**Kick-off: three-finger robot gripper with a fingertip changer**

We are a start-up selling small robot cells for laboratory benches and light assembly. Pilot users want one hand that picks up a bottle, then a part of a few grams, with nobody changing tools. We need ten units with them in six months, then 50 a year. Parts and assembly should stay under €7,000 a set.

**Gripping**
- Pinch 2.5 kg between the fingertips; enclose and hold 5 kg.
- Grip round parts from three sides and flat parts two fingers against one, and roll a small part between the fingertips.
- Any finger joint turns 90° in 0.35 s, unloaded.

**Changing tips**
- Three sets per hand: one fine, two soft. Each set has its own station on the table, within a 180 mm circle, bolted to M6 holes on a 50 mm grid.
- No power or compressed air at the stations.
- It must work with the taught position 1.5 mm out, and refuse a tip that is the wrong way round.

**Fitting the arm**
- Flange ISO 9409-1-50-4-M6: four M6 on a 50 mm circle, 31.5 mm pilot, 6 mm dowel.
- Within 80 mm diameter for the first 60 mm, where the wrist folds.
- Palm at most 155 mm from the flange, to save the arm's reach.
- Fingers at most 32 mm wide below the palm, to reach between racks.
- At most 1.5 kg on the arm with one set of tips. The whole set, stations included, at most 3.2 kg, as users carry it between benches.

**Supply and control**
- 24 V DC, 240 W.
- Modbus over Ethernet (RJ45) or RS-485, one digital input, one output.

**Surroundings**
- Dry indoor benches, 10 to 35 °C, light dust, no wash-down.

Processes and suppliers are open.

The designer's answer:

**What the loads ask of a finger**

A third of the pinch load is 2.5 × 9.81 / 3 = 8.2 N per fingertip. The worst pose is a straight finger held out level. With fine tips the point lies 203 mm from the tilt axis, so the load takes 8.2 × 0.203 = 1.66 N m. The finger's own weight brings that to an estimated 1.8 N m. The enclosed load is 49 N, and may rest wholly on the palm.

**1. Four joints in each finger**

A swivel regroups the fingers from three-sided to two-against-one. Two bends close the grip. A sideways tilt lets the tips roll a part. Nine joints would save three drives, but without the tilt the tips cannot move across each other freely. So there are twelve joints.

**2. The drives sit in the fingers**

Twelve motors in the base with tendons would make lighter fingers. But a tendon for the outer bend crosses three other joints, so each of them pulls on it, and every tendon needs tensioning. I put a servo at each joint, and its case forms the core of the link.

All twelve servos are the same: 34 × 18 × 18.4 mm. That gives 600 a year of one design, which serves the cost aim. Bought geared servos at an assumed €350 would take €4,200 of the €7,000.

**3. A gear train that folds back beside its motor**

A 10 mm motor, 12 mm long, with an in-line planetary head of some 15 mm, two ears and two caps comes to over 36 mm across the finger. The limit is 32 mm. Five spur stages stacked beside the motor keep the finger to 28.6 mm over its caps.

- Ratio: 32/7 × 35/9 × 45/10 × 40/15 × 43/12 = 764.
- Stall torque: 3.8 mN m × 764 × 0.93⁵ = 2.0 N m, against 1.8 N m needed. Half the ratio would drop the level finger. The 93% a stage is assumed and to be tested, and heat allows stall for only 0.5 s in 5, so a brake has to hold this pose.
- Speed: 50,000 rpm / 764 = 65 rpm, or 390°/s. At 1,200 to 1, 90° would take 0.36 s.

The first two wheels are brass and the first pinion bronze. The gears after them are case-hardened 16MnCr5, because the 3.6 mm wide output mesh sees an estimated 2,240 MPa at stall.

**4. Each joint is held on both sides**

The output shaft runs in a 686 ball bearing and a bronze tail bush. Opposite, a hollow 5.9 mm stub runs in an acetal bush, 17 mm from the ball bearing. At the swivel, a sideways tip load gives 1.9 N m, or 110 N on each. The output mesh adds about 210 N to the ball bearing at stall, so under the pinch load it carries 320 N of its 440 N static rating.

Torque leaves by a 5 mm hexagon, drawn in by a screw. At stall its flats bear 330 MPa. 6061 yields near 275 MPa, so the four link pieces of each finger that have a hexagon are 7075 and the rest 6061.

**5. Getting the palm close to the flange**

The swivel servos lie flat in three bays of the carrier, and the tilt servos stand below them. From flange to palm pad:

- electronics and carrier: 71.8 mm
- swivel servo: 18.4 mm
- gap: 3.3 mm
- tilt servo: 34 mm
- room for the tilting yoke, palm and pad: 11.5 mm

The total is 139 mm. Upright swivel servos would add 15.6 mm, which uses up the 155 mm, and would need a right-angle drive as well.

**6. Three wires into a finger**

Drivers in the base would send about 18 cores through the first joint of each finger, six for each servo beyond it. At 0.7 mm each they would pack the 3.4 mm way through a lined stub solid, with no room to twist. Each servo therefore has its own driver and encoder board, and a three-core ribbon chains four of them. At each joint the ribbon leaves through the stub and lies in a loose 32 mm spiral, so nothing hangs outside. Four motors at rated torque draw 1.3 A, or 1.8 A rms with 0.5 s of stall in 5; the plugs bear 2 A, to be tested warm.

Two 60 mm boards sit in the 70 mm housing. The power board lies nearest the arm and passes its heat through a silicone pad into the arm adapter. That needs no fan to draw in dust.

**7. Tips that latch without power**

At stall the outer joint pushes with 2.0 / 0.1285 = 15.6 N at a fine tip's point, 86 mm below the coupling face. That is 1.3 N m. A central magnet, with 9 mm to the edge of the coupler, would need about 150 N of pull.

Instead a key and a long stud take the moment, and two leaf springs only hold the socket on, with an estimated 30 N. Two bevelled corners make the key refuse a tip that is turned round.

**8. Stations that let go by themselves**

Each dock takes all three tips at once. The arm lowers them in and the fingers shift them 2.5 mm outward, which brings each collar 2.1 mm under a steel plate. The arm lifts, and the couplers pull out of their springs. A magnet keeps each socket parked.

The docks are hollow PETG prints, which saves both mass and tooling.

**Making 50 a year without moulding presses**

- Carrier, housing, adapter: turned, then milled, 6061.
- Links, servo cases, palm and tie plates, couplers, sockets: milled. The hexagons are broached, so they go right through.
- Gears: turned and hobbed; the steel ones are case-hardened and ground.
- Blades: 420 stainless, laser-cut, hardened and ground. Release plates: laser-cut 304.
- Latch springs: cut and bent 301 strip.
- Soft tips: silicone moulded round turned cores in a small hand mould.
- Docks and port frame: printed.
- Palm posts, bushes, grommets and blade collars: turned. Joint caps: milled acetal. Pads: cut from sheet. Circuit boards: placed and reflowed.
- Bought: motors, bearings, pins, magnets, connectors, screws. The motor is wound to order, so it is ordered first.

**Assembly and service**

1. Press the wheels onto their pinions. Build each servo on its gear cover, from one side, and test it.
2. Join end link, middle link, offset link and tilt servo. Thread and wind each ribbon before its cap goes on.
3. Add the swivel servo and its two brackets.
4. Screw the fingers to the carrier; add tie plate, posts and palm.
5. Fit the housing, plug in the logic board above its rim, then stack the power board and heat pad. Latch the fine tips on.
6. Bolt the adapter to the arm, push the gripper onto it and fit three radial screws. The same three release it for service.
7. Bolt each dock's foot to the table, add body, release plate and top, and load the soft tips.

**Check against the brief**

- Pinch 2.5 kg: missed as a lasting grip. With a friction of 0.8, soft tips hold 1.3 kg at the rated 0.64 N m when they grip 116 mm below the inner bend axis, and less when they grip lower or hold a narrower part. 2.5 kg needs 1.2 N m, for seconds only. Two against one, the single finger limits the load to 0.9 kg, and 2.5 kg takes 1.8 N m. The brakes called for below must then keep the grip closed without current; whether the silicone keeps its squeeze has to be tested. Fine steel tips, with a friction of 0.3, hold about 0.4 kg.
- Enclose 5 kg: the palm bears it, as 49 N, 25 mm out on a lobe 17.6 × 3 mm, gives 46 MPa of 275. Hanging, each finger carries 16.4 N, which rated torque holds up to 39 mm from either bend axis. Held level, one finger may carry all 49 N, so only up to 13 mm. Farther out, the brakes must hold it. To be tested.
- Three sides: met, with the fingers 120° apart. Two against one: met; it needs 60° of swivel, and the two fingers have 68° and 65°.
- Rolling a part, and a bottle followed by a few grams: to be tested.
- 90° in 0.35 s: 0.23 s at full speed, plus start and stop. To be tested.
- 1.5 mm error: the pocket mouth takes 1.9 mm and the stud 3.2 mm. To be tested with the fingers yielding.
- Wrong way round: met by the key, whose square corners then overlap the bevels by 1.2 mm.
- Three sets and stations: met; one fine set, two soft, 160 mm across corners, M6 on 50 mm. In the model, the two outer docks must each shift 1.7 mm across the row, without turning, to fit one grid. No power or air: met.
- Flange: met, with four M6 on 50 mm, a 31.5 mm pilot and a 6 mm dowel. Diameter: met by the housing, 72.4 mm over the port frame, but missed with the cables and their plugs, which leave at the side and have 3.8 mm to turn in. Both must be brought within the 80 mm before release. To be worked out: sockets set further in or turned, and a path for both cables in the 5 mm that the limit leaves round the housing. Palm, 139 mm, and finger width, 28.6 mm: met without the brakes, to be checked with them.
- Mass: estimated 1.25 kg on the arm and 2.8 kg for the set, if the docks are printed with a sparse filling; to be weighed. That leaves 250 g on the arm for all twelve brakes.
- 24 V, 240 W: twelve stalled motors take all 240 W before converter losses, so the controller shares out no more than 10 A among them. That is 10 × 20 V = 200 W, or 222 W with converters at an assumed 90%. To be tested.
- Ethernet, RS-485, input and output: provided. Modbus is a matter of firmware, not shown yet and to be tested.
- Surroundings: seams are close but not sealed, and the port windows are open round the plugs. Whether light dust calls for a collar there is to be tested. Stall is limited to 0.5 s in 5 by a heat estimate; to be tested at 35 °C.
- €7,000: not costed. One servo design, few moulds and printed docks serve it; the brakes count against it.
- Ten units in six months: to be confirmed; the motor's delivery and the brakes decide it.

Not accepted: there are no brakes, so only gear friction holds a part when the supply is cut, and up to 5 kg could fall on someone. Before release, each servo must get a brake that closes without current but lets a caught hand be pulled free; the sizes, masses and watts above are without it, and it draws current while it is held open. To be worked out: a slip torque above the 1.8 N m of the level finger yet low enough for that hand, and a place for the brake, as the motor already reaches the 0.8 mm skin of the gear cover. The model still lacks both these brakes and the change that brings the cables and their plugs within the 80 mm.

Also open: Grip force is judged from motor current alone, so not at all while the brakes hold. A way to notice a slackening grip must be worked out before release.

Accepted weak spot: The cable sockets lie deep in the housing, so the plugs' latches need a screwdriver.

design.py (build123d, millimetres) builds the pieces and their assembly, and ends with product, the parts list, where each made piece names the folder of its shop programs. Its other words: bodies: what moves as one, the first standing still; joins: how the copies of a body hold; joints: a tree, each at 0 in the pose drawn; couples: gears, screws, belts and cables; cables: drawn only; order: each copy with the way it comes from, and how far; show: about six seconds of the product at work; stands: false if it is held, hung or bolted down; mounted: what a wall, door or bench holds; part_of: the larger machine; yearly: how many are made in a year; spec: the ratings, loads, sizes and flows of such a product; drives: what moves each axis; tools: tool points with their payload. Part 1 of 3:

FILE: design.py
"""Twelve-joint, three-finger gripper with a passive fingertip changer and three docks."""

import math
from collections import namedtuple
from functools import cache

from build123d import *


# ---- Skeleton. A finger's frame lies where J1 meets J2: X outward, Y across, Z toward the arm.
FINGER_ANGLES = (90, 210, 330)
SWIVEL_RADIUS, TILT_HEIGHT = 28, 329.5
OFFSET_OUT, OFFSET_DOWN = 22.5, 31
MIDDLE_LENGTH, END_LENGTH = 43.4, 30.5
SWIVEL_RANGES = ((-60, 60), (-50, 68), (-65, 55))
TILT_RANGE = (-100, 100)
INNER_RANGE = (-99, 55)  # -9 to 145 on the controller, whose zero is the finger spread flat
OUTER_RANGE = (-13, 116)
RATED_TORQUE, PINCH_KG, ENVELOPE_KG = 0.64, 2.5, 5

# ---- Servo, the same in all twelve joints: z is the output axis, x runs to the tail
NOSE, TAIL, TAIL_CORNER, CASE = 9, 25, 6, 9.2
BODY_TOP, BODY_BOTTOM = 5.9, -6.5
SKIN = 0.8
MOUNTS = ((18, 6.8), (18, -6.8))
CASE_SCREW = (7.6, -6.3)
MOTOR_X, MOTOR_D, MOTOR_LENGTH, MOTOR_FACE = 19.3, 10, 12, -3.6
GEAR_FLOOR, GEAR_CEILING = -1.7, -4.4
GEAR_ROOM, TIP_ROOM, ROOM_BLEND = 7.2, 0.18, 1.5
PILOT_END, PILOT_CUT, PILOT_PLAY = 5.3, 11.5, 0.02  # the gear cover's pilot, which enters the room of the slow stages
BOSS_D, BOSS_HEIGHT = 3.2, 0.8  # the back cover's pilot, round the case screw
BOSS_FLOAT = 0.1  # its seat is a slot, this much longer each way along the line to the short gear pin
MAIN_BEARING, BEARING_PRESS, BEARING_LIP = (6, 13, 3.5), 0.01, 8.4  # N7 seat, m5 shaft
TAIL_BUSH, TAIL_PLAY, TAIL_PRESS = (2, 6, 1.5), 0.03, 0.04
TAIL_BUSH_Z = GEAR_FLOOR - TAIL_BUSH[2]
MAIN_SEAT, MAIN_SHAFT, TAIL_SHAFT = MAIN_BEARING[1] - BEARING_PRESS, MAIN_BEARING[0] + BEARING_PRESS / 2, TAIL_BUSH[0] - TAIL_PLAY
SHORT_PIN_D, SHORT_PIN, LONG_PIN_D, LONG_PIN, PIN_FOOT, PIN_PLAY = 1.2, 5, 1.5, 16, -8.4, 0.05
JOURNAL_D, JOURNAL_BORE = 2.45, 2.5
SHOULDER_D, SHAFT_END = 7, -4.3
MAGNET_D, MAGNET_HEIGHT = 4, 1
HEX_FLATS, HEX_PRESS = 5, 0.03
STUB_D, STUB_BORE, STUB_END = 6, 4.6, -11
GROMMET_BORE, GROMMET_FLANGE, GROMMET_SLIT, HUB_END = 3.4, (5.3, 0.3), 1.2, -13.4
BOARD_RADIUS, BOARD_THICKNESS, BOARD_EDGE, STRIP_Y, STRIP_END, PADDLE = 7.9, 0.8, 5, 3.6, 16.1, (9.6, 8.8)
SOCKET_AT, SOCKET_SIZE, BUS_MOUTH = (13.1, 6.2), (5.4, 4.3, 1.4), (4.2, 3.7)  # JST ACH, 3 poles
WIRE_EXIT, WIRE_WIDTH, WIRE_FLOOR = (SOCKET_AT[0], 1.9), 3.4, -6.9
RELIEF_WAY, RELIEF_WIDTH, RELIEF_DEPTH = ((4.5, 5.5), (12, 5.5), (13.9, 6)), 4, 0.5  # keeps both halves of the case off the board's copper
PINION_RELIEF_D = 4  # keeps the back cover off the end of the motor's pinion
MOTOR_LEAD_AT = (14.3, 6.2)
VENT_XS, VENT_Z, VENT_SIZE, VENT_DEPTH = [10.8 + 2.1 * k for k in range(4)], -1.5, (1.3, 5.5), 0.5

# Five spur stages: 32/7 x 35/9 x 45/10 x 40/15 x 43/12 = 764 to 1, so 50,000 rpm gives 65 rpm
# The last three are case-hardened to 60 HRC, and all are packed with molybdenum grease.
# The output mesh, with 25 degree flanks, bears 1270 MPa at the rated torque and 2240 MPa at stall, of 1500 and 2400 allowed.
Teeth = namedtuple("Teeth", "module count shift low high angle", defaults=(20,))
MODULE, BACKLASH, PRESS = 0.3, 0.02, 0.02
MOTOR_PINION = Teeth(MODULE, 7, 0.4, -6.4, -5.2)
FIRST_WHEEL = Teeth(MODULE, 32, -0.4, -6.3, -5.5)
FIRST_PINION = Teeth(MODULE, 9, 0.4, -5.5, -4.45)
SECOND_WHEEL = Teeth(MODULE, 35, -0.4, -5.3, -4.5)
SECOND_PINION = Teeth(MODULE, 10, 0.4, -4.5, -0.4)
THIRD_WHEEL = Teeth(MODULE, 45, -0.4, -1.55, -0.45)
THIRD_PINION = Teeth(MODULE, 15, 0.3, -0.45, 1.55)
FOURTH_WHEEL = Teeth(MODULE, 40, -0.3, -0.3, 1.5)
FOURTH_PINION = Teeth(MODULE, 12, 0.1, 1.5, 5.25, 25)
OUTPUT_WHEEL = Teeth(MODULE, 43, -0.1, 1.6, 5.2, 25)
STAGES = ((MOTOR_PINION, FIRST_WHEEL), (FIRST_PINION, SECOND_WHEEL), (SECOND_PINION, THIRD_WHEEL), (THIRD_PINION, FOURTH_WHEEL), (FOURTH_PINION, OUTPUT_WHEEL))
Hub = namedtuple("Hub", "seat bore low")
FIRST_HUB, SECOND_HUB = Hub(2, SHORT_PIN_D + PIN_PLAY, -6.45), Hub(2.381, LONG_PIN_D + PIN_PLAY, -6.45)  # 2.381: a 3/32 inch reamer
THIRD_HUB, FOURTH_HUB = Hub(3.8, JOURNAL_BORE, -1.65), Hub(3, LONG_PIN_D + PIN_PLAY, -0.35)
LONG_PIN_ANGLE = 13

# The motor is wound to order. 20 W at stall is a twelfth of the gripper's supply
MOTOR_VOLTS, MOTOR_AMPS, MOTOR_RPM, STAGE_EFFICIENCY = 20, 1, 50000, 0.93
MOTOR_STALL = MOTOR_VOLTS * MOTOR_AMPS / (MOTOR_RPM * math.pi / 30)
RATIO = math.prod(large.count / small.count for small, large in STAGES)
PEAK_TORQUE, JOINT_SPEED = round(MOTOR_STALL * RATIO * STAGE_EFFICIENCY ** len(STAGES), 1), round(6 * MOTOR_RPM / RATIO, -1)


def polar(radius, angle):
    return (radius * math.cos(math.radians(angle)), radius * math.sin(math.radians(angle)))


def bearing_to(a, b):
    return math.degrees(math.atan2(b[1] - a[1], b[0] - a[0]))


def centres(a, b):
    return a.module * (a.count + b.count) / 2


def crossing(a, from_a, b, from_b):
    """The point at these distances from a and b, to the right of the line a-b."""
    span = math.dist(a, b)
    turn = math.degrees(math.acos((from_a**2 + span**2 - from_b**2) / (2 * from_a * span)))
    x, y = polar(from_a, bearing_to(a, b) - turn)
    return (a[0] + x, a[1] + y)


OUTPUT_AT, MOTOR_AT = (0, 0), (MOTOR_X, 0)
LONG_PIN_AT = polar(centres(FOURTH_PINION, OUTPUT_WHEEL), LONG_PIN_ANGLE)
SHORT_PIN_AT = crossing(LONG_PIN_AT, centres(FIRST_PINION, SECOND_WHEEL), MOTOR_AT, centres(MOTOR_PINION, FIRST_WHEEL))

# ---- Links. Middle and end links share the frame of their servo; +y is the gripping side.
EAR_IN, EAR_OUT, EAR_RADIUS = 9.5, 11.3, 8
CHEEK, HALF_THICK, EDGE_BREAK, POCKET_PLAY = 11.8, 10.2, 0.9, 0.05
BLOCK_START, BLOCK_CORNER = 10.6, 3
MIDDLE_END, MIDDLE_PAD_END, END_PAD_START = 30.8, 26.4, 14.8
KNUCKLE, KNUCKLE_ANGLE = 12, 215
BACK_SEAM_X, BACK_SEAM = 24, (1.2, 0.4)
BUSH_D, BUSH_PLAY, BUSH_PROUD, BUSH_FLANGE = 9, 0.1, 0.26, 10.4  # the play is that of the free bush, whose bore closes as it is pressed in
CAP_D, CAP_HEIGHT, CAP_ROOM, CAP_EDGE = 15.6, 3, 2.2, 0.7
PEG_D, PEG_RADIUS, PEG_LENGTH, PEG_PRESS, PEG_EDGE = 1.6, 6.5, 1.5, 0.06, 0.3  # still tight in a hole that the drill cuts 0.05 over
PRY_NOTCH = (3, 0.8)
LEAD_D, GROOVE_WIDTH, GROOVE_DEPTH, LOOP_D = 0.7, 2.8, 1, 11
WINDOW_RADIUS, WINDOW_SIZE = 6.3, (2.1, 5.1)  # passes a bus plug
PLUG_WAY, PLUG_FLOOR = ((19.5, 0), (16, -1), (WIRE_EXIT[0], -0.5), WIRE_EXIT), -10.9
HORN_HEAD = (7, 0.8)
TONGUE_SIZE, TONGUE_LENGTH, TONGUE_CORNER = (10, 13), 6, 2
SWIVEL_Z = TAIL + 3 + EAR_IN
BRACKET_HALF, BRACKET_LOW, BRACKET_OUT = 9.5, 10.6, 11.5
SIDE_OUT, SIDE_HALF, SIDE_TOP, SIDE_KNEE, SIDE_RELIEF = 16.5, 9, 50.5, 20, 10.5
SIDE_CHAMFER, SIDE_SHOULDER = 1.5, 3.5
SHELF_TOP, SHELF_BOTTOM, SHELF_OUT = -12.5, -18, 33
GUSSET_RADIUS, GUSSET_FOOT, GUSSET_TOP, GUSSET_OUT, GUSSET_BLEND = 6.3, 7.8, 12.6, 25, 1.7
BRIDGE_TOP, BRIDGE_BOTTOM, BRIDGE_KEY, BRIDGE_SCREW_Y = -10.7, -14.6, 0.8, 5
PLATE_SCREW_XS, PLATE_SCREW_Z = (16.5, 28.5), -15.5
SHELF_GROOVE, COUPLING_SIZE, COUPLING_Y = 2.6, (5.4, 10, 2.4), -1  # JST ACH, wire to wire
CHAMBER_D, CHAMBER_Z, CHAMBER_XS = 10.8, -1.6, (11.2, 13.6)  # room of the J2 loop

# ---- Base
BASE_D, BASE_BORE = 70, 63
SHELL_END, BAY_TOP, CARRIER_TOP, HOUSING_TOP, FLANGE_FACE = 353.5, 381, 387, 446, 448
BAY_WIDTH, SEAT_D = 39, 37
SEAT_Z = TILT_HEIGHT + SWIVEL_Z + CASE
SPIGOT_D, SPIGOT_TOP, LIP_TOP, SPIGOT_PLAY = 51, 390, 390.5, 0.05
HOUSING_SCREW_RADIUS = 28
POST_ANGLES, POST_RADIUS, POST_D, POST_STUD = (30, 150, 270), 22, 6, 6
PALM_TOP, PALM_THICKNESS, PAD_THICKNESS = 313, 3, 1
PALM_HUB, PALM_LOBE, PALM_EAR, PALM_BLEND = 18, 8.8, 5, 5
TIE_RADIUS, TIE_THICKNESS = 15.5, 1.9
LAMP_Z, LAMP_ANGLE, LAMP_LEAD_AT, LAMP_LEGS = 368.5, 270, polar(20.5, 252), (-1.27, 1.27)
BUS_HOLE_AT, BUS_HOLE_D = (SWIVEL_RADIUS - WIRE_EXIT[0], WIRE_EXIT[1]), 5
PORT_ANGLE, PORT_OFFSET, PORT_SIZE, PORT_Z, PORT_FACE = 150, 9, (15, 14.6), 420, 25.8
FRAME_WALL, FRAME_PLAY, FRAME_RIM, FRAME_PROUD = 0.8, 0.2, 1.9, 1.2
SHELL_SEAM = (0.5, 0.3)  # the shell is one piece, and its seam a turned line
RIM_SCREW_Z = 441.3
CLOCK_PIN, CLOCK_AT = (2, 6), polar((BASE_D + BASE_BORE) / 4, PORT_ANGLE)
ADAPTER_BOTTOM, ARM_PCD, ARM_PILOT, ARM_PILOT_HEIGHT = 432, 50, 31.5, 3  # ISO 9409-1-50-4-M6
ARM_SCREW_SEAT, ARM_DOWEL_DEPTH = 439, 6
MAIN_BOARD_D, MAIN_BOARD, STANDOFF_RADIUS, STANDOFF_ANGLES = 60, 1.6, 22, (86, 180, 274)
LOW_STANDOFF, HIGH_STANDOFF = 20, 15
LOGIC_Z = SPIGOT_TOP + LOW_STANDOFF
POWER_Z = LOGIC_Z + MAIN_BOARD + HIGH_STANDOFF
HEAT_PAD_D, HEAT_PAD, HEAT_PAD_SQUEEZE = 23.8, 2, 0.5
JACK_SIZE, INLET_SIZE = (21.3, 16, 13.4), (9.9, 15.6, 7.4)
STACK_AT, STACK_SIZE, STACK_SOCKET, STACK_PITCH = (-15.5, 0), (4, 16), 6.3, 2
BUS_PORTS, BUS_PORT_SIZE = ((18, -16), (-13, 19), (-14, -17), (-4, 15)), (4.5, 7.9, 6)  # three fingers and the lamp

# ---- Tip changer. Its frame lies in the face between coupler and socket, axes as the finger's.
COUPLER_SIZE, COUPLER_LENGTH, SOCKET_LENGTH, COUPLER_CHAMFER = (18, 22), 12, 27, 1.5
RIB_WIDTH, RIB_HEIGHT, RIB_BLEND = 8, 1.5, 3.4
COUPLER_SCREW_Y, COUPLER_SCREW_Z = 2.7, 9
KEY_SIZE, KEY_LENGTH, KEY_CORNER, KEY_PLAY = (13, 17.2), 6.5, 2, 0.05
KEY_BEVEL, KEY_LEAD, COUPLE_PLAY = 3, 0.6, 0.1  # half of the play is taken by the hard anodising
STUD_D, STUD_END, STUD_TAPER, STUD_FUNNEL, TIP_SCREW_SEAT = 6, -16, 2, 1.2, -19.5
KEEPER, KEEPER_X = (4, 10), 7.5
LEAF_WIDTH, LEAF_THICKNESS, LEAF_RADIUS, LEAF_Y = 8, 0.76, 3.1, 9.5
LEAF_RUNS, LEAF_BENDS = (18.8, 0.8, 0.8), (35, -65)
LEAF_ROOT, LEAF_HOLE, LEAF_PRELOAD, LEAF_PLAY = -26.5, 3.6, 0.2, 0.4
LATCH_RAMP, LATCH_FLOOR, LATCH_EXIT, LATCH_CREST, LATCH_ROOT = 27, 7.6, -0.7, 1, 1.7
LEAF_CLAMPED, LEAF_RELIEF, LEAF_FREE = 7.1, 0.5, 2
LEAF_MID = LEAF_RADIUS + LEAF_THICKNESS / 2
HOOK_Z = LEAF_ROOT + LEAF_RUNS[0] + polar(2 * LEAF_MID, LEAF_BENDS[0])[1] + polar(LEAF_RUNS[1], LEAF_BENDS[0])[0]
HOOK_Y = LEAF_Y - 2 * LEAF_MID + polar(2 * LEAF_MID, LEAF_BENDS[0])[0] - polar(LEAF_RUNS[1], LEAF_BENDS[0])[1]
COLLAR_D, COLLAR_HEIGHT, NECK_D, NECK_HEIGHT = 17, 5.5, 12, 2
LUG_SIZE, LUG_HEIGHT = (6, 10), 2
COLLAR_FLAT, BLADE_SCREW_Y = -4.2, 3.1
BLADE_THICKNESS, BLADE_LENGTH, BLADE_ROOT, BLADE_NECK, BLADE_POINT, BLADE_BEVEL = 2.66, 57, 11.6, 7.4, 3.4, 5
CORE_D, CORE_LENGTH, CORE_BULB, CORE_FLAT = 8, 22, 9.4, -3
RUBBER_ROWS = ((0, 8.5, 10), (8, 8.4, 9.9), (16, 8.1, 9.5), (24, 7.2, 8.5), (30, 5.8, 6.9), (34, 3.7, 4.5), (36, 1.2, 1.5))
RUBBER_FLAT_START, RUBBER_FLAT_ANGLE = 18, 27

# ---- Docks
DOCK_RADIUS, DOCK_PITCH, DOCK_LINE = 80, 200, 119.5
DOCK_FLAT = DOCK_RADIUS * math.cos(math.radians(30))
FOOT_PLATE, FOOT_HEIGHT, FOOT_NECK = 11, 17, 3.5
TALL_BODY, LOW_BODY, RING_HEIGHT, TOP_HEIGHT, TOP_CHAMFER = 75, 27, 11, 43, 2
DOCK_WALL, DOCK_SKIRT, DOCK_DECK, DOCK_PLAY, DOCK_SPIGOT = 6, 2.8, 3, 0.25, 12
LOW_SCREW, HIGH_SCREW = 19.5, 7.5
DOCK_SCREW_ANGLES = (30, 150, 270)
RELEASE_THICKNESS, RELEASE_ARM, RELEASE_EYE = 1.52, 40, (17.8, 20.8)
POCKET_RADIUS, PARK_SHIFT, POCKET_CLEARANCE, POCKET_MOUTH = SWIVEL_RADIUS + OFFSET_OUT, 2.5, 0.4, 1.5
SIDE_NOTCH, END_NOTCH, INNER_NOTCH_DEPTH = (12, 29), 11, 6
PARK_MAGNET, PARK_WALL, PARK_PLAY, GLUE_LINE = (3, 10, 10), 0.8, 0.1, 0.05
TABLE_GRID, TABLE_ANGLE = 50, 30

# ---- Holes. A tapped hole has "thread", its length; "depth" is what is drilled to the full diameter.
PITCH = {2: 0.4, 3: 0.5}
CLEARANCE = {2: 2.2, 3: 3.4, 6: 6.6}
HEAD_SINK = {2: 4.5, 3: 6.72}
UP, DOWN = (0, 0, 1), (0, 0, -1)
Drilling = namedtuple("Drilling", "at along d depth thread sink flat", defaults=(0, 0, False))


def sunk(at, along, size, depth):
    """Clearance hole for an ISO 10642 screw."""
    return Drilling(at, along, CLEARANCE[size], depth, sink=HEAD_SINK[size])


def drill(holes):
    """Cuts these holes out of the part that is being built."""
    for h in holes:
        core = (h.d - PITCH[h.d]) / 2 if h.thread else h.d / 2
        mouth = [(h.sink / 2 + 0.2, -0.2), (h.d / 2, (h.sink - h.d) / 2)] if h.sink else [(h.d / 2, -0.5 * (not h.flat))]
        step = [(h.d / 2, h.thread), (core, h.thread)] if 0 < h.thread < h.depth else []
        floor = h.d / 2 if h.thread >= h.depth else core
        point = 0 if h.flat else floor * math.tan(math.radians(20))
        with BuildPart(mode=Mode.PRIVATE) as cutter:
            turn([(0, mouth[0][1]), *mouth, *step, (floor, h.depth), (0, h.depth + point)])
        add(cutter.part.moved(Plane(h.at, z_dir=h.along).location), mode=Mode.SUBTRACT)


def outline(*corners):
    """A polygon through (x, y) or (x, y, corner radius)."""
    with BuildSketch() as sketch:
        Polygon(*[c[:2] for c in corners], align=None)
        for c in corners:
            if len(c) > 2:
                fillet(sketch.vertices().sort_by_distance((c[0], c[1], 0))[0], c[2])
    return sketch.sketch


def turn(profile, mode=Mode.ADD):
    """Revolves a profile of (radius, z) about Z."""
    revolve(outline(*profile).moved(Plane.XZ.location), Axis.Z, mode=mode)


def slab(sketch, low, high, plane=Plane.XY, mode=Mode.ADD):
    """Extrudes a sketch between two heights over a plane."""
    extrude(sketch.moved(plane.offset(low).location), high - low, dir=plane.z_dir, mode=mode)


def discs(*circles):
    """Circles given as (centre, diameter)."""
    with BuildSketch() as sketch:
        for at, d in circles:
            with Locations(at):
                Circle(d / 2)
    return sketch.sketch


def block(x0, x1, y0, y1, r=0):
    return outline(*[(*c, r) if r else c for c in ((x0, y0), (x1, y0), (x1, y1), (x0, y1))])


def centred(size, r=0, at=(0, 0), grow=0):
    x, y = (size[0] + grow) / 2, (size[1] + grow) / 2
    return block(at[0] - x, at[0] + x, at[1] - y, at[1] + y, r)


def channel(width, *points):
    """A groove with round ends along these points."""
    with BuildSketch() as sketch:
        for a, b in zip(points, points[1:]):
            with Locations(((a[0] + b[0]) / 2, (a[1] + b[1]) / 2)):
                SlotCenterToCenter(math.dist(a, b), width, bearing_to(a, b))
    return sketch.sketch


def hexagon(flats):
    with BuildSketch() as sketch:
        RegularPolygon(flats / 2, 6, major_radius=False)
    return sketch.sketch


def rim(part, z):
    """The outer edges of the flat faces at this height."""
    return [e for f in part.faces().filter_by(Plane.XY) if abs(f.center().Z - z) < 1e-4 for e in f.outer_wire().edges()]


SIDE_VIEW = Plane((0, 0, 0), x_dir=(1, 0, 0), z_dir=(0, -1, 0))  # sketch (X, Z), heights toward -Y
FRONT_VIEW = Plane.YZ  # sketch (Y, Z), heights toward +X
CUT, KEEP = Mode.SUBTRACT, Mode.INTERSECT


# ---------------------------------------------------------------- servo
def servo_outline(grow=0):
    with BuildSketch() as sketch:
        add(outline((0, -NOSE - grow), (TAIL + grow, -NOSE - grow, TAIL_CORNER + grow), (TAIL + grow, NOSE + grow, TAIL_CORNER + grow), (0, NOSE + grow)))
        Circle(NOSE + grow)
    return sketch.sketch


def board_outline(grow=0, corner=1.3):
    r, edge, strip, end = BOARD_RADIUS + grow, BOARD_EDGE + grow, STRIP_Y - grow, STRIP_END + grow
    x, y = PADDLE[0], PADDLE[1] + grow
    with BuildSketch() as sketch:
        add(outline((0, -r), (edge, -r, corner + grow), (edge, strip, corner - grow), (end, strip, 0.3), (end, y, 0.3), (x + y - r, y), (x, r), (0, r)))
        with BuildLine():
            ThreePointArc((0, r), (-r, 0), (0, -r))
            Line((0, -r), (0, r))
        make_face()
    return sketch.sketch


def room(t):
    return 2 * (tip_radius(t) + TIP_ROOM)


def slow_room(play=0):
    """Outline of the room of the slow stages."""
    with BuildSketch() as sketch:
        add(discs((OUTPUT_AT, 2 * GEAR_ROOM - play), (LONG_PIN_AT, room(FOURTH_WHEEL) - play)))
        fillet([v for v in sketch.vertices() if 0 < v.X < GEAR_ROOM and abs(v.Y) > 1], ROOM_BLEND + play / 2)
    return sketch.sketch


GEAR_COVER_HOLES = [
    *[Drilling((*at, BODY_TOP), UP, CLEARANCE[2], CASE - BODY_TOP) for at in MOUNTS],
    Drilling((*CASE_SCREW, BODY_TOP), UP, 2, CASE - BODY_TOP, CASE - BODY_TOP),
]
COVER_PIN_SEAT = Drilling((*LONG_PIN_AT, PILOT_END), UP, LONG_PIN_D, PIN_FOOT + LONG_PIN + 0.1 - PILOT_END, flat=True)


@cache
def make_gear_cover():
    with BuildPart() as cover:
        slab(servo_outline(), BODY_TOP, CASE)
        chamfer(rim(cover, CASE), 0.3)
        with BuildSketch() as pilot:
            add(slow_room(PILOT_PLAY))
            add(block(-NOSE, PILOT_CUT, -NOSE, NOSE), mode=KEEP)
        slab(pilot.sketch, PILOT_END, BODY_TOP)
        chamfer(rim(cover, PILOT_END), 0.2)
        seat, top, lip = MAIN_SEAT / 2, PILOT_END + MAIN_BEARING[2], BEARING_LIP / 2
        turn([(0, PILOT_END), (seat + 0.2, PILOT_END), (seat, PILOT_END + 0.2), (seat, top), (lip, top), (lip, CASE), (0, CASE)], CUT)
        slab(discs((MOTOR_AT, MOTOR_D + 0.05)), BODY_TOP, CASE - SKIN, mode=CUT)
        slab(channel(2.6, MOTOR_LEAD_AT, (MOTOR_X - 2, 2.2)), BODY_TOP, CASE - SKIN, mode=CUT)  # way for the motor leads
        drill([*GEAR_COVER_HOLES, COVER_PIN_SEAT])
    return cover.part


BODY_HEIGHT = BODY_TOP - BODY_BOTTOM
SERVO_BODY_HOLES = [
    *[Drilling((*at, BODY_TOP), DOWN, 2, BODY_HEIGHT, BODY_HEIGHT) for at in MOUNTS],
    Drilling((*CASE_SCREW, BODY_TOP), DOWN, CLEARANCE[2], BODY_HEIGHT),
    Drilling((*MOTOR_LEAD_AT, BODY_TOP), DOWN, 1.5, BODY_HEIGHT),
    *[Drilling((*at, BODY_TOP), DOWN, MAGNET_D + 1, BODY_HEIGHT) for at in (OUTPUT_AT, LONG_PIN_AT, MOTOR_AT)],
]
BOSS_FLOOR = BODY_BOTTOM + BOSS_HEIGHT + 0.1
BOSS_SLOT = [tuple(Vector(CASE_SCREW) + Vector(polar(side * BOSS_FLOAT, bearing_to(CASE_SCREW, SHORT_PIN_AT))))[:2] for side in (-1, 1)]
BODY_PIN_SEAT = Drilling((*SHORT_PIN_AT, GEAR_CEILING), UP, SHORT_PIN_D, PIN_FOOT + SHORT_PIN + 0.1 - GEAR_CEILING, flat=True)


@cache
def make_servo_body():
    with BuildPart() as body:
        slab(servo_outline(), BODY_BOTTOM, BODY_TOP)
        # slow stages above the web, fast stages and the encoder below it
        slab(slow_room(), GEAR_FLOOR, BODY_TOP, mode=CUT)
        slab(channel(4.6, LONG_PIN_AT, MOTOR_AT), GEAR_FLOOR, BODY_TOP, mode=CUT)
        slab(discs((MOTOR_AT, MOTOR_D + 0.05)), MOTOR_FACE, BODY_TOP, mode=CUT)
        slab(discs((OUTPUT_AT, TAIL_BUSH[1])), TAIL_BUSH_Z, GEAR_FLOOR, mode=CUT)
        slab(discs((OUTPUT_AT, 2 * GEAR_ROOM), (LONG_PIN_AT, room(SECOND_WHEEL)), (SHORT_PIN_AT, room(FIRST_WHEEL)), (MOTOR_AT, 5.6)), BODY_BOTTOM, GEAR_CEILING, mode=CUT)
        slab(channel(RELIEF_WIDTH, *RELIEF_WAY), BODY_BOTTOM, GEAR_CEILING, mode=CUT)  # room for the motor's solder joints and the thermistor
        for ledge in (board_outline(0.1), block(PADDLE[0] - 0.1, STRIP_END + 0.1, 0, NOSE + 2)):
            slab(ledge, BODY_BOTTOM, BODY_BOTTOM + BOARD_THICKNESS, mode=CUT)
        slab(channel(BOSS_D, *BOSS_SLOT), BODY_BOTTOM, BOSS_FLOOR, mode=CUT)  # the short gear pin places the back cover, and this slot keeps it from turning
        for x in VENT_XS:
            slot = centred(VENT_SIZE, VENT_SIZE[0] / 2 - 0.01, (x, VENT_Z))
            slab(slot, NOSE - VENT_DEPTH, NOSE, SIDE_VIEW, CUT)
            slab(slot, -NOSE, VENT_DEPTH - NOSE, SIDE_VIEW, CUT)
        drill([*SERVO_BODY_HOLES, BODY_PIN_SEAT])
    return body.part


BACK_COVER_HOLES = [Drilling((*at, BODY_BOTTOM), DOWN, CLEARANCE[2], BODY_BOTTOM + CASE) for at in MOUNTS]
STUB_HOLE = Drilling((*OUTPUT_AT, BODY_BOTTOM), DOWN, STUB_BORE, BODY_BOTTOM - STUB_END)
CASE_SCREW_HOLE = sunk((*CASE_SCREW, -CASE), UP, 2, BODY_BOTTOM + BOSS_HEIGHT + CASE)
BACK_PIN_SEATS = [Drilling((*at, BODY_BOTTOM), DOWN, d, BODY_BOTTOM - PIN_FOOT, flat=True) for at, d in ((SHORT_PIN_AT, SHORT_PIN_D), (LONG_PIN_AT, LONG_PIN_D))]


@cache
def make_back_cover():
    with BuildPart() as cover:
        slab(servo_outline(), -CASE, BODY_BOTTOM)
        chamfer(rim(cover, -CASE), 0.3)
        slab(discs((OUTPUT_AT, STUB_D - BUSH_PLAY)), STUB_END, -CASE)  # hollow idler stub
        chamfer(rim(cover, STUB_END), 0.3)
        slab(discs((CASE_SCREW, BOSS_D - PILOT_PLAY)), BODY_BOTTOM, BODY_BOTTOM + BOSS_HEIGHT)
        chamfer(rim(cover, BODY_BOTTOM + BOSS_HEIGHT), 0.2)
        with BuildSketch(Plane.XY.offset(SKIN - CASE)):
            Circle(GEAR_ROOM)
            add(block(BOARD_EDGE - 0.4, TAIL, -NOSE, NOSE), mode=CUT)
        extrude(amount=CASE, mode=CUT)
        slab(channel(RELIEF_WIDTH, *RELIEF_WAY), BODY_BOTTOM - RELIEF_DEPTH, BODY_BOTTOM, mode=CUT)
        slab(discs((MOTOR_AT, PINION_RELIEF_D)), BODY_BOTTOM - RELIEF_DEPTH, BODY_BOTTOM, mode=CUT)
        (x, y), half = SOCKET_AT, SOCKET_SIZE[0] / 2 + 0.3
        slab(block(x - half, x + half, y - SOCKET_SIZE[1] / 2 - 0.35, NOSE + 2, 0.65), -CASE, BODY_BOTTOM, mode=CUT)  # window of the bus socket
        slab(channel(WIRE_WIDTH, WIRE_EXIT, SOCKET_AT), -CASE, WIRE_FLOOR, mode=CUT)  # the plug's wires climb out here
        drill([*BACK_COVER_HOLES, STUB_HOLE, CASE_SCREW_HOLE, *BACK_PIN_SEATS])
    return cover.part


def tip_radius(t):
    """Pinions of ten teeth and fewer are topped, so that their tips keep a land."""
    return t.module * (t.count / 2 + (1 if t.count > 10 else 0.85) + t.shift)


def gear_outline(t):
    """Involute teeth; the first tooth lies on +x."""
    pitch, angle = t.module * t.count / 2, math.radians(t.angle)
    base, root, tip = pitch * math.cos(angle), pitch - (1.25 - t.shift) * t.module, tip_radius(t)
    involute = lambda r: math.tan(math.acos(min(base / r, 1))) - math.acos(min(base / r, 1))
    width = t.module * (math.pi / 2 + 2 * t.shift * math.tan(angle)) - BACKLASH
    half = lambda r: math.degrees(width / (2 * pitch) + involute(pitch) - involute(r))
    radii = (root, (max(root, base) + tip) / 2 - 0.2 * t.module, tip)
    with BuildSketch() as sketch:
        with BuildLine():
            for k in range(t.count):
                at = 360 * k / t.count
                rising, falling = ([polar(r, at + side * half(r)) for r in radii] for side in (-1, 1))
                ThreePointArc(*rising)
                Line(rising[2], falling[2])
                ThreePointArc(*falling)
                Line(falling[0], polar(root, at + 360 / t.count - half(root)))
        make_face()
    return sketch.sketch


def wheel(t, hub):
    with BuildPart() as part:
        slab(gear_outline(t), t.low, t.high)
        slab(discs(((0, 0), hub.seat)), t.low, t.high, mode=CUT)
    return part.part


def pinion(t, hub):
    """A pinion with the seat that its wheel is pressed on."""
    seat = (hub.seat + PRESS) / 2
    with BuildPart() as part:
        slab(gear_outline(t), t.low, t.high)
        turn([(0, hub.low), (seat - 0.1, hub.low), (seat, hub.low + 0.1), (seat, t.low), (0, t.low)])
        slab(discs(((0, 0), hub.bore)), hub.low, t.high, mode=CUT)
    return part.part


def make_first_wheel():
    return wheel(FIRST_WHEEL, FIRST_HUB)


def make_second_wheel():
    return wheel(SECOND_WHEEL, SECOND_HUB)


def make_third_wheel():
    return wheel(THIRD_WHEEL, THIRD_HUB)


def make_fourth_wheel():
    return wheel(FOURTH_WHEEL, FOURTH_HUB)


def make_first_pinion():
    return pinion(FIRST_PINION, FIRST_HUB)


def make_second_pinion():
    return pinion(SECOND_PINION, SECOND_HUB)


def make_third_pinion():
    return pinion(THIRD_PINION, THIRD_HUB)


def make_fourth_pinion():
    return pinion(FOURTH_PINION, FOURTH_HUB)


HEX_END = EAR_OUT - 0.1
JOURNAL_END = GEAR_FLOOR + 0.1
OUTPUT_GEAR_HOLES = [Drilling((0, 0, HEX_END), DOWN, 2, 6, 4.6)]


@cache
def make_output_gear():
    """Last wheel and output shaft in one. The horn screw draws its hexagon into the ear of the next link, where it sits without play."""
    t, seat, end = OUTPUT_WHEEL, MAIN_SHAFT / 2, TAIL_SHAFT / 2
    with BuildPart() as gear:
        turn([(0, SHAFT_END), (end - 0.15, SHAFT_END), (end, SHAFT_END + 0.15), (end, JOURNAL_END), (JOURNAL_D / 2, JOURNAL_END), (JOURNAL_D / 2, t.low),
              (SHOULDER_D / 2, t.low), (SHOULDER_D / 2, PILOT_END), (seat, PILOT_END), (seat, HEX_END), (0, HEX_END)])
        with BuildSketch(Plane.XY.offset(EAR_IN)):
            Circle(SHOULDER_D)
            add(hexagon(HEX_FLATS + HEX_PRESS), mode=CUT)
        extrude(amount=HEX_END - EAR_IN, mode=CUT)
        chamfer(rim(gear, HEX_END), 0.25)
        slab(gear_outline(t), t.low, t.high)
        drill(OUTPUT_GEAR_HOLES)
    return gear.part


TAIL_BUSH_RADIUS = (TAIL_BUSH[1] + TAIL_PRESS) / 2
TAIL_BUSH_OUTSIDE = [(TAIL_BUSH_RADIUS - 0.2, 0), (TAIL_BUSH_RADIUS, 0.2), (TAIL_BUSH_RADIUS, TAIL_BUSH[2])]


def make_tail_bush():
    bore = TAIL_BUSH[0] / 2
    with BuildPart() as bush:
        turn([*TAIL_BUSH_OUTSIDE, (bore, TAIL_BUSH[2]), (bore, 0)])
    return bush.part


@cache
def make_servo_board():
    with BuildPart() as board:
        slab(board_outline(), 0, BOARD_THICKNESS)
    return board.part


BUSH_OUTSIDE, BUSH_LENGTH, BUSH_EDGE = BUSH_D + 0.04, -STUB_END - EAR_IN + BUSH_PROUD, 0.2


def make_idler_bush():
    """Its flange lies between servo and ear: it takes the thrust, and keeps the bush from walking out."""
    inner, outer, c = STUB_D / 2, BUSH_OUTSIDE / 2, BUSH_EDGE
    with BuildPart() as bush:
        turn([(inner + c, 0), (BUSH_FLANGE / 2, 0), (BUSH_FLANGE / 2, BUSH_PROUD), (outer, BUSH_PROUD), (outer, BUSH_LENGTH - c), (outer - c, BUSH_LENGTH), (inner, BUSH_LENGTH), (inner, c)])
    return bush.part


GROMMET_TOP, GROMMET_SEAT = SKIN - CASE + GROMMET_FLANGE[1], STUB_BORE + 0.06
HUB_RADIUS, SLIT_X = STUB_BORE / 2 - 0.1, 0.9
GROMMET_OUTSIDE = [(HUB_RADIUS, HUB_END), (HUB_RADIUS, STUB_END), (GROMMET_SEAT / 2, STUB_END + 0.3), (GROMMET_SEAT / 2, SKIN - CASE), (GROMMET_FLANGE[0] / 2, SKIN - CASE)]


def make_lead_grommet():
    """Is sprung round the lead by its slit and lines the idler stub. Its free end is the hub of the lead's loop, which leaves through the slit."""
    r = GROMMET_BORE / 2
    with BuildPart() as grommet:
        turn([*GROMMET_OUTSIDE, (GROMMET_FLANGE[0] / 2, GROMMET_TOP), (r, GROMMET_TOP), (r, HUB_END)])
        slab(block(SLIT_X - GROMMET_SLIT / 2, SLIT_X + GROMMET_SLIT / 2, 0, STUB_D), HUB_END, GROMMET_TOP, mode=CUT)
    return grommet.part


def make_joint_cap():
    """Covers the horn screw on one side of a joint and the lead's loop on the other; +x is the lead's way, and the notch at -x takes a screwdriver."""
    r = CAP_D / 2
    with BuildPart() as cap:
        turn([(0, 0), (r, 0), (r, CAP_HEIGHT - CAP_EDGE), (r - CAP_EDGE, CAP_HEIGHT), (0, CAP_HEIGHT)])
        slab(discs(((0, 0), LOOP_D)), 0, CAP_ROOM, mode=CUT)
        slab(channel(WINDOW_SIZE[1], (0, 0), (r - WINDOW_SIZE[1] / 2 - 0.8, 0)), 0, CAP_ROOM, mode=CUT)
        slab(channel(PRY_NOTCH[0], (-r, 0), (-CAP_D, 0)), 0, PRY_NOTCH[1], mode=CUT)
        for side in (1, -1):
            slab(discs(((0, side * PEG_RADIUS), PEG_D + PEG_PRESS)), -PEG_LENGTH, 0)
        chamfer(rim(cap, -PEG_LENGTH), PEG_EDGE)
    return cap.part


# ---------------------------------------------------------------- links
def middle_block():
    return outline((BLOCK_START, -HALF_THICK, BLOCK_CORNER), (MIDDLE_END, -HALF_THICK, 2), (MIDDLE_END, 1, BLOCK_CORNER), (MIDDLE_PAD_END, HALF_THICK, BLOCK_CORNER), (BLOCK_START, HALF_THICK, BLOCK_CORNER))


def end_block():
    return outline((BLOCK_START, -HALF_THICK, BLOCK_CORNER), (END_LENGTH, -HALF_THICK, 1.2), (END_LENGTH, HALF_THICK, 1.2), (END_PAD_START, HALF_THICK, BLOCK_CORNER), (BLOCK_START, 1.5, BLOCK_CORNER))


def knuckle():
    """The back of a link, which swells round the nose of its servo."""
    blend = polar(KNUCKLE, 278)
    with BuildSketch() as sketch:
        with BuildLine():
            ThreePointArc(polar(KNUCKLE, KNUCKLE_ANGLE), (0, -KNUCKLE), blend)
            Polyline(blend, (BLOCK_START + BLOCK_CORNER, -HALF_THICK), (BLOCK_START + BLOCK_CORNER, 0), (0, 0), polar(KNUCKLE, KNUCKLE_ANGLE))
        make_face()
        fillet(sketch.vertices().sort_by_distance((*polar(KNUCKLE, KNUCKLE_ANGLE), 0))[0], 2)
    return sketch.sketch


def ear(root, at, radius=EAR_RADIUS):
    """An arm along x from root, with a round end about at."""
    with BuildSketch() as sketch:
        add(block(root, at, -radius, radius))
        with Locations((at, 0)):
            Circle(radius)
    return sketch.sketch


def cheek(profile, side):
    """A link's side wall, with its outer edge broken."""
    with BuildPart(mode=Mode.PRIVATE) as wall:
        slab(profile, *sorted((side * CASE, side * CHEEK)))
        chamfer(rim(wall, side * CHEEK), EDGE_BREAK)
    add(wall.part)


def mount_holes(side):
    return [sunk((*at, side * CHEEK), (0, 0, -side), 2, CHEEK - CASE) for at in MOUNTS]


def peg_holes(x, side):
    return [Drilling((x, y, side * EAR_IN), (0, 0, side), PEG_D, EAR_OUT - EAR_IN) for y in (PEG_RADIUS, -PEG_RADIUS)]


def shell_walls(profile, pad_start):
    slab(profile, -CASE, CASE)
    slab(knuckle(), -CASE, CASE)
    slab(servo_outline(POCKET_PLAY), -CASE, CASE, mode=CUT)
    slab(outline((0, 0), (TAIL - TAIL_CORNER, NOSE + POCKET_PLAY), (0, NOSE + 0.6)), -CASE, CASE, mode=CUT)  # lead-in at the open end of the pad
    slab(block(0, pad_start, 0, HALF_THICK), -CASE, CASE, mode=CUT)
    cheek(profile, 1)


MIDDLE_SHELL_HOLES = [*mount_holes(1), *peg_holes(MIDDLE_LENGTH, 1)]


@cache
def make_middle_shell(seam=True):
    with BuildPart() as shell:
        shell_walls(middle_block(), BLOCK_START + 1.6)
        slab(ear(TAIL - 2, MIDDLE_LENGTH), EAR_IN, EAR_OUT)
        slab(hexagon(HEX_FLATS).moved(Pos(MIDDLE_LENGTH, 0)), EAR_IN, EAR_OUT, mode=CUT)
        if seam:
            slab(centred((BACK_SEAM[0], 2 * BACK_SEAM[1]), at=(BACK_SEAM_X, -HALF_THICK)), -CASE, CHEEK, mode=CUT)
        drill(MIDDLE_SHELL_HOLES)
    return shell.part


def idler_eye(x):
    """Seat of the idler bush, and the window through which the lead and its plug come back in."""
    half = (WINDOW_SIZE[1] - WINDOW_SIZE[0]) / 2
    slab(discs(((x, 0), BUSH_D)), -EAR_OUT, -EAR_IN, mode=CUT)
    slab(channel(WINDOW_SIZE[0], (x - WINDOW_RADIUS, -half), (x - WINDOW_RADIUS, half)), -EAR_OUT, -EAR_IN, mode=CUT)


GROOVE_START = WINDOW_RADIUS + 0.5
MIDDLE_PLATE_HOLES = [*mount_holes(-1), *peg_holes(MIDDLE_LENGTH, -1)]


@cache
def make_middle_plate():
    with BuildPart() as plate:
        cheek(middle_block(), -1)
        slab(ear(TAIL - 2, MIDDLE_LENGTH), -EAR_OUT, -EAR_IN)
        idler_eye(MIDDLE_LENGTH)
        slab(channel(GROOVE_WIDTH, PLUG_WAY[0], (MIDDLE_LENGTH - GROOVE_START, 0)), -EAR_IN - GROOVE_DEPTH, -CASE, mode=CUT)
        slab(channel(GROOVE_WIDTH, (TAIL, 0), *PLUG_WAY), PLUG_FLOOR, -CASE, mode=CUT)
        drill(MIDDLE_PLATE_HOLES)
    return plate.part


COUPLER_SCREW_X = END_LENGTH + COUPLER_LENGTH - COUPLER_SCREW_Z
TONGUE_HOLES = [Drilling((COUPLER_SCREW_X, TONGUE_SIZE[0] / 2, z), (0, -1, 0), 2, 6.5, 5) for z in (COUPLER_SCREW_Y, -COUPLER_SCREW_Y)]


@cache
def make_end_shell():
    with BuildPart() as shell:
        shell_walls(end_block(), END_PAD_START + 0.7)
        slab(centred(TONGUE_SIZE, TONGUE_CORNER, grow=-KEY_PLAY), END_LENGTH, END_LENGTH + TONGUE_LENGTH, FRONT_VIEW)
        chamfer(shell.faces().sort_by(Axis.X)[-1].edges(), 0.3)
        drill([*mount_holes(1), *TONGUE_HOLES])
    return shell.part


@cache
def make_end_plate():
    with BuildPart() as plate:
        cheek(end_block(), -1)
        drill(mount_holes(-1))
    return plate.part


# The offset link and the two brackets lie in the finger's frame.
BRIDGE_Z = (BRIDGE_TOP + BRIDGE_BOTTOM) / 2
BRIDGE_END = EAR_IN + BRIDGE_KEY
OFFSET_BODY_HOLES = [
    *[Drilling((BRIDGE_END, y, BRIDGE_Z), (1, 0, 0), 2, 5.4, 4.2) for y in (BRIDGE_SCREW_Y, -BRIDGE_SCREW_Y)],
    *[Drilling((x, -EAR_IN, PLATE_SCREW_Z), (0, 1, 0), 2, 5.8, 4.5) for x in PLATE_SCREW_XS],
    *[Drilling((OFFSET_OUT + x, EAR_OUT, -OFFSET_DOWN), (0, -1, 0), PEG_D, EAR_OUT - EAR_IN) for x in (PEG_RADIUS, -PEG_RADIUS)],
]
INNER_SERVO = Plane((OFFSET_OUT, 0, -OFFSET_DOWN), x_dir=DOWN, z_dir=(0, 1, 0))
SHELF_X = -OFFSET_DOWN - SHELF_BOTTOM
LEAD_X = 12.3
BED_END = COUPLING_Y + COUPLING_SIZE[1] / 2 + 2.2


def shelf_side():
    return outline((EAR_IN, SHELF_BOTTOM), (SHELF_OUT, SHELF_BOTTOM, 1), (SHELF_OUT, SHELF_TOP, 2), (EAR_IN, SHELF_TOP))


@cache
def make_offset_body():
    """Shelf with the horn ear of J3 below it and the gusset that holds the idler of J2 above it."""
    with BuildPart() as body:
        with BuildSketch(FRONT_VIEW.offset(EAR_IN)):
            Circle(GUSSET_RADIUS)
            half = [(EAR_IN, SHELF_TOP - 1), (EAR_IN, SHELF_TOP), (GUSSET_FOOT, SHELF_TOP, GUSSET_BLEND), polar(GUSSET_RADIUS, 7)]
            add(outline(*half, *[(-c[0], *c[1:]) for c in reversed(half)]))
        extrude(amount=SHELF_OUT - EAR_IN)
        toe = GUSSET_OUT + 3
        slab(outline((EAR_IN, SHELF_BOTTOM), (toe, SHELF_BOTTOM), (toe, SHELF_TOP), (GUSSET_OUT, SHELF_TOP, 2 * GUSSET_BLEND), (GUSSET_TOP, GUSSET_RADIUS), (EAR_IN, GUSSET_RADIUS)), -CHEEK, CHEEK, SIDE_VIEW, KEEP)
        slab(shelf_side(), -CHEEK, EAR_IN, SIDE_VIEW)
        slab(ear(SHELF_X, 0), EAR_IN, EAR_OUT, INNER_SERVO)
        slab(hexagon(HEX_FLATS), EAR_IN, EAR_OUT, INNER_SERVO, CUT)
        slab(discs(((0, 0), BUSH_D)), EAR_IN, CHAMBER_XS[0], FRONT_VIEW, CUT)
        slab(discs(((0, CHAMBER_Z), CHAMBER_D)), *CHAMBER_XS, FRONT_VIEW, CUT)
        slab(block(-CHEEK, CHEEK, BRIDGE_BOTTOM, BRIDGE_TOP), EAR_IN, BRIDGE_END, FRONT_VIEW, CUT)  # keyway of the tilt arm
        # way of the lead: down the inner face, then under the shelf and round to its coupling, which lies across
        slab(channel(GROOVE_WIDTH, (0, 0), (0, SHELF_BOTTOM)), EAR_IN, CHAMBER_XS[1], FRONT_VIEW, CUT)
        for way_under in (channel(GROOVE_WIDTH + 1.2, (EAR_IN, 0), (OFFSET_OUT - 8.5, 0), (OFFSET_OUT - 5, 3), (OFFSET_OUT - 4, BED_END), (OFFSET_OUT, BED_END)),
                          channel(COUPLING_SIZE[0] + 0.1, (OFFSET_OUT, -CHEEK), (OFFSET_OUT, BED_END - 0.7))):
            slab(way_under, SHELF_BOTTOM, SHELF_BOTTOM + SHELF_GROOVE, mode=CUT)
        drill(OFFSET_BODY_HOLES)
    return body.part


# The offset plate lies in the frame of the J3 servo.
OFFSET_PLATE_HOLES = [*[sunk((-OFFSET_DOWN - PLATE_SCREW_Z, OFFSET_OUT - x, -CHEEK), UP, 2, CHEEK - EAR_IN) for x in PLATE_SCREW_XS], *peg_holes(0, -1)]


@cache
def make_offset_plate():
    top, inner, outer = -OFFSET_DOWN - SHELF_TOP, OFFSET_OUT - EAR_IN, OFFSET_OUT - SHELF_OUT
    with BuildPart() as plate:
        slab(outline((SHELF_X, inner), (top, inner), (top, outer, 2), (SHELF_X, outer, 1)), -CHEEK, -EAR_IN)
        slab(ear(SHELF_X, 0), -EAR_OUT, -EAR_IN)
        idler_eye(0)
        slab(channel(GROOVE_WIDTH, (SHELF_X - 1.2, 0), (-GROOVE_START, 0)), -EAR_IN - GROOVE_DEPTH, -EAR_IN, mode=CUT)
        drill(OFFSET_PLATE_HOLES)
    return plate.part


TILT_ARM_HOLES = [Drilling((-EAR_OUT, y, BRIDGE_Z), (1, 0, 0), CLEARANCE[2], EAR_OUT + BRIDGE_END) for y in (BRIDGE_SCREW_Y, -BRIDGE_SCREW_Y)]

@cache
def make_tilt_arm():
    """Horn ear of J2, with the bridge that reaches under the servo to the offset body."""
    half = EAR_RADIUS - 0.5
    with BuildPart() as arm:
        with BuildSketch(FRONT_VIEW.offset(-EAR_OUT)):
            Circle(half)
            add(outline((-half, 0), (-half, BRIDGE_BOTTOM + KEY_PLAY / 2, 1), (half, BRIDGE_BOTTOM + KEY_PLAY / 2, 1), (half, 0)))
            add(hexagon(HEX_FLATS).moved(Rot(0, 0, 90)), mode=CUT)
        extrude(amount=EAR_OUT - EAR_IN)
        slab(block(-half, half, BRIDGE_BOTTOM + KEY_PLAY / 2, BRIDGE_TOP - KEY_PLAY / 2, 1), -EAR_IN, BRIDGE_END, FRONT_VIEW)
        drill(TILT_ARM_HOLES)
    return arm.part


ROOT_TOP = SWIVEL_Z - EAR_IN
TILT_SERVO = Plane((0, 0, 0), x_dir=UP, z_dir=(-1, 0, 0))
ROOT_BRACKET_HOLES = [
    *[sunk((-BRACKET_OUT, y, x), (1, 0, 0), 2, BRACKET_OUT - CASE) for x, y in MOUNTS],
    Drilling((0, 0, TAIL), UP, HORN_HEAD[0] + 0.4, ROOT_TOP - (EAR_OUT - EAR_IN) - TAIL, flat=True),
]


@cache
def make_root_bracket():
    """Cradle for the tail of the J2 servo, on the hexagon of J1."""
    with BuildPart() as bracket:
        slab(outline((-BRACKET_HALF, BRACKET_LOW, 2), (BRACKET_HALF, BRACKET_LOW, 2), (BRACKET_HALF, ROOT_TOP), (-BRACKET_HALF, ROOT_TOP)), -BRACKET_OUT, -CASE, FRONT_VIEW)
        slab(block(-BRACKET_HALF, BRACKET_HALF, TAIL - 3.5, ROOT_TOP), -CASE, CASE, FRONT_VIEW)
        slab(servo_outline(POCKET_PLAY), -CASE, CASE, TILT_SERVO, CUT)
        slab(hexagon(HEX_FLATS), TAIL, ROOT_TOP, mode=CUT)
        drill(ROOT_BRACKET_HOLES)
    return bracket.part


SIDE_EAR = SWIVEL_Z + EAR_IN
SIDE_BRACKET_HOLES = [Drilling((BRACKET_OUT, y, x), (-1, 0, 0), CLEARANCE[2], BRACKET_OUT - CASE) for x, y in MOUNTS]


@cache
def make_side_bracket():
    """Reaches round the J1 servo to its idler, and carries the lead down to J2."""
    radius, c = EAR_RADIUS - 0.5, SIDE_CHAMFER
    with BuildPart() as bracket:
        slab(outline((CASE, BRACKET_LOW), (BRACKET_OUT + 0.6, BRACKET_LOW), (SIDE_OUT, SIDE_KNEE), (SIDE_OUT, SIDE_TOP - SIDE_SHOULDER), (SIDE_OUT - SIDE_SHOULDER, SIDE_TOP),
                     (-radius, SIDE_TOP), (-radius, SIDE_EAR), (SIDE_RELIEF, SIDE_EAR), (SIDE_RELIEF, ROOT_TOP), (CASE, ROOT_TOP)), -SIDE_HALF, SIDE_HALF, SIDE_VIEW)
        with BuildSketch(Plane.XY.offset(BRACKET_LOW)):
            Circle(radius)
            x, y = polar(radius, 99)
            Polygon((x, -y), (CASE, -SIDE_HALF), (SIDE_OUT - c, -SIDE_HALF), (SIDE_OUT, c - SIDE_HALF), (SIDE_OUT, SIDE_HALF - c), (SIDE_OUT - c, SIDE_HALF), (CASE, SIDE_HALF), (x, y), align=None)
        extrude(amount=SIDE_TOP - BRACKET_LOW, mode=KEEP)
        for x, y in MOUNTS:
            slab(channel(4.4, (y, x), (2 * y, x)), BRACKET_OUT, SIDE_OUT, FRONT_VIEW, CUT)  # seats of the screw heads
        slab(discs(((0, 0), BUSH_D)), SIDE_EAR, SIDE_TOP, mode=CUT)
        slab(discs(((0, 0), LOOP_D)), SWIVEL_Z - STUB_END, SIDE_TOP, mode=CUT)  # room of the J1 loop
        slab(channel(GROOVE_WIDTH, (0, 0), (LEAD_X - 1, 0)), SWIVEL_Z - STUB_END, SIDE_TOP, mode=CUT)
        slab(channel(GROOVE_WIDTH, (LEAD_X - 3.4, 0), (LEAD_X - 1, 0)), SIDE_EAR - 4, SIDE_TOP, mode=CUT)  # passes a bus plug
        slab(channel(GROOVE_WIDTH, (0, SIDE_EAR - 3.5), (0, TAIL - 6)), CASE, LEAD_X + 0.4, FRONT_VIEW, CUT)
        slab(channel(GROOVE_WIDTH, *[(y, x) for x, y in PLUG_WAY]), CASE, BRACKET_OUT, FRONT_VIEW, CUT)
        drill(SIDE_BRACKET_HOLES)
    return bracket.part


# ---------------------------------------------------------------- base
def spun(point, angle):
    """A point turned about Z."""
    return tuple(Vector(point).rotate(Axis.Z, angle))[: len(point)]


SWIVEL_MOUNTS = [spun((SWIVEL_RADIUS - x, y), a) for a in FINGER_ANGLES for x, y in MOUNTS]
STANDOFFS = [polar(STANDOFF_RADIUS, a) for a in STANDOFF_ANGLES]
POSTS = [polar(POST_RADIUS, a) for a in POST_ANGLES]
HOUSING_SCREWS = [polar(HOUSING_SCREW_RADIUS, a) for a in POST_ANGLES]
SWIVEL_SCREW_SEAT = SEAT_Z + 3
CARRIER_HOLES = [
    *[Drilling((*at, SPIGOT_TOP), DOWN, 4.2, SPIGOT_TOP - SWIVEL_SCREW_SEAT, flat=True) for at in SWIVEL_MOUNTS],
    *[Drilling((*at, SWIVEL_SCREW_SEAT), DOWN, CLEARANCE[2], SWIVEL_SCREW_SEAT - SEAT_Z) for at in SWIVEL_MOUNTS],
    *[Drilling((*spun(BUS_HOLE_AT, a), SPIGOT_TOP), DOWN, BUS_HOLE_D, SPIGOT_TOP - SEAT_Z) for a in FINGER_ANGLES],
    *[Drilling((*at, SPIGOT_TOP), DOWN, 3, SPIGOT_TOP - BAY_TOP, SPIGOT_TOP - BAY_TOP) for at in POSTS + [spun(s, PORT_ANGLE) for s in STANDOFFS]],
    *[Drilling((*at, CARRIER_TOP), DOWN, 3, CARRIER_TOP - BAY_TOP, CARRIER_TOP - BAY_TOP) for at in HOUSING_SCREWS],
    Drilling((*LAMP_LEAD_AT, SPIGOT_TOP), DOWN, CLEARANCE[2], SPIGOT_TOP - BAY_TOP),
]
LAMP_HOLE = Drilling((*polar(BASE_D / 2, LAMP_ANGLE), LAMP_Z), (*polar(-1, LAMP_ANGLE), 0), 3.1, 4)
SPIGOT_RADIUS = (SPIGOT_D - SPIGOT_PLAY) / 2
CARRIER_SPIGOT = [(SPIGOT_RADIUS - 0.5, SPIGOT_TOP), (SPIGOT_RADIUS, SPIGOT_TOP - 0.5), (SPIGOT_RADIUS, CARRIER_TOP), (BASE_D / 2, CARRIER_TOP)]
CARRIER_SKIRT = [(BASE_D / 2 - 0.8, SHELL_END), (BASE_D / 2, SHELL_END + 0.8)]


@cache
def make_servo_carrier():
    with BuildPart() as carrier:
        turn([(0, SEAT_Z), (SEAT_D / 2, SEAT_Z), (SEAT_D / 2, BAY_TOP), (BASE_BORE / 2, BAY_TOP), (BASE_BORE / 2, SHELL_END), *CARRIER_SKIRT, *reversed(CARRIER_SPIGOT), (0, SPIGOT_TOP)])
        for a in FINGER_ANGLES:
            slab(block(SEAT_D / 2 + 1, BASE_D, -BAY_WIDTH / 2, BAY_WIDTH / 2).moved(Rot(0, 0, a)), SHELL_END, BAY_TOP, mode=CUT)
        drill([*CARRIER_HOLES, LAMP_HOLE])
    return carrier.part


def radial(radius, angle, z):
    """Mouth and direction of a hole that points at the axis."""
    return (*polar(radius, angle), z), (*polar(-1, angle), 0)


RIM_SCREW_RADIUS = BASE_D / 2 - 0.2
LIP_HOLES = [Drilling((*at, CARRIER_TOP), UP, CLEARANCE[3], LIP_TOP - CARRIER_TOP) for at in HOUSING_SCREWS]
RIM_HOLES = [Drilling(*radial(BASE_D / 2, a, RIM_SCREW_Z), CLEARANCE[3], 4, sink=HEAD_SINK[3] + 0.4) for a in FINGER_ANGLES]
CLOCK_HOLE = Drilling((*CLOCK_AT, HOUSING_TOP), DOWN, CLOCK_PIN[0] + 0.1, CLOCK_PIN[1] - FLANGE_FACE + HOUSING_TOP + 0.5)
HOUSING_EDGE, PORT_CORNER, FRAME_SEAT = 0.3, 1.7, 2 * FRAME_WALL + FRAME_PLAY
HOUSING_BORE = [(BASE_BORE / 2 + 0.5, HOUSING_TOP), (BASE_BORE / 2, HOUSING_TOP - 0.5), (BASE_BORE / 2, LIP_TOP), (SPIGOT_D / 2, LIP_TOP), (SPIGOT_D / 2, CARRIER_TOP)]


@cache
def make_housing():
    outer, c = BASE_D / 2, HOUSING_EDGE
    with BuildPart() as housing:
        turn([*HOUSING_BORE, (outer - c, CARRIER_TOP), (outer, CARRIER_TOP + c), (outer, HOUSING_TOP - c), (outer - c, HOUSING_TOP)])
        low, high = PORT_Z - SHELL_SEAM[0] / 2, PORT_Z + SHELL_SEAM[0] / 2
        turn([(outer - SHELL_SEAM[1], low), (outer, low), (outer, high), (outer - SHELL_SEAM[1], high)], CUT)
        for window in (port_window(PORT_OFFSET, FRAME_SEAT), port_window(-PORT_OFFSET)):
            slab(window, PORT_FACE - 1, outer, FRONT_VIEW.rotated((0, 0, PORT_ANGLE)), CUT)
        drill([*LIP_HOLES, *RIM_HOLES, CLOCK_HOLE])
    return housing.part


def port_window(y, grow=0):
    return centred(PORT_SIZE, PORT_CORNER + grow / 2, (y, PORT_Z), grow)
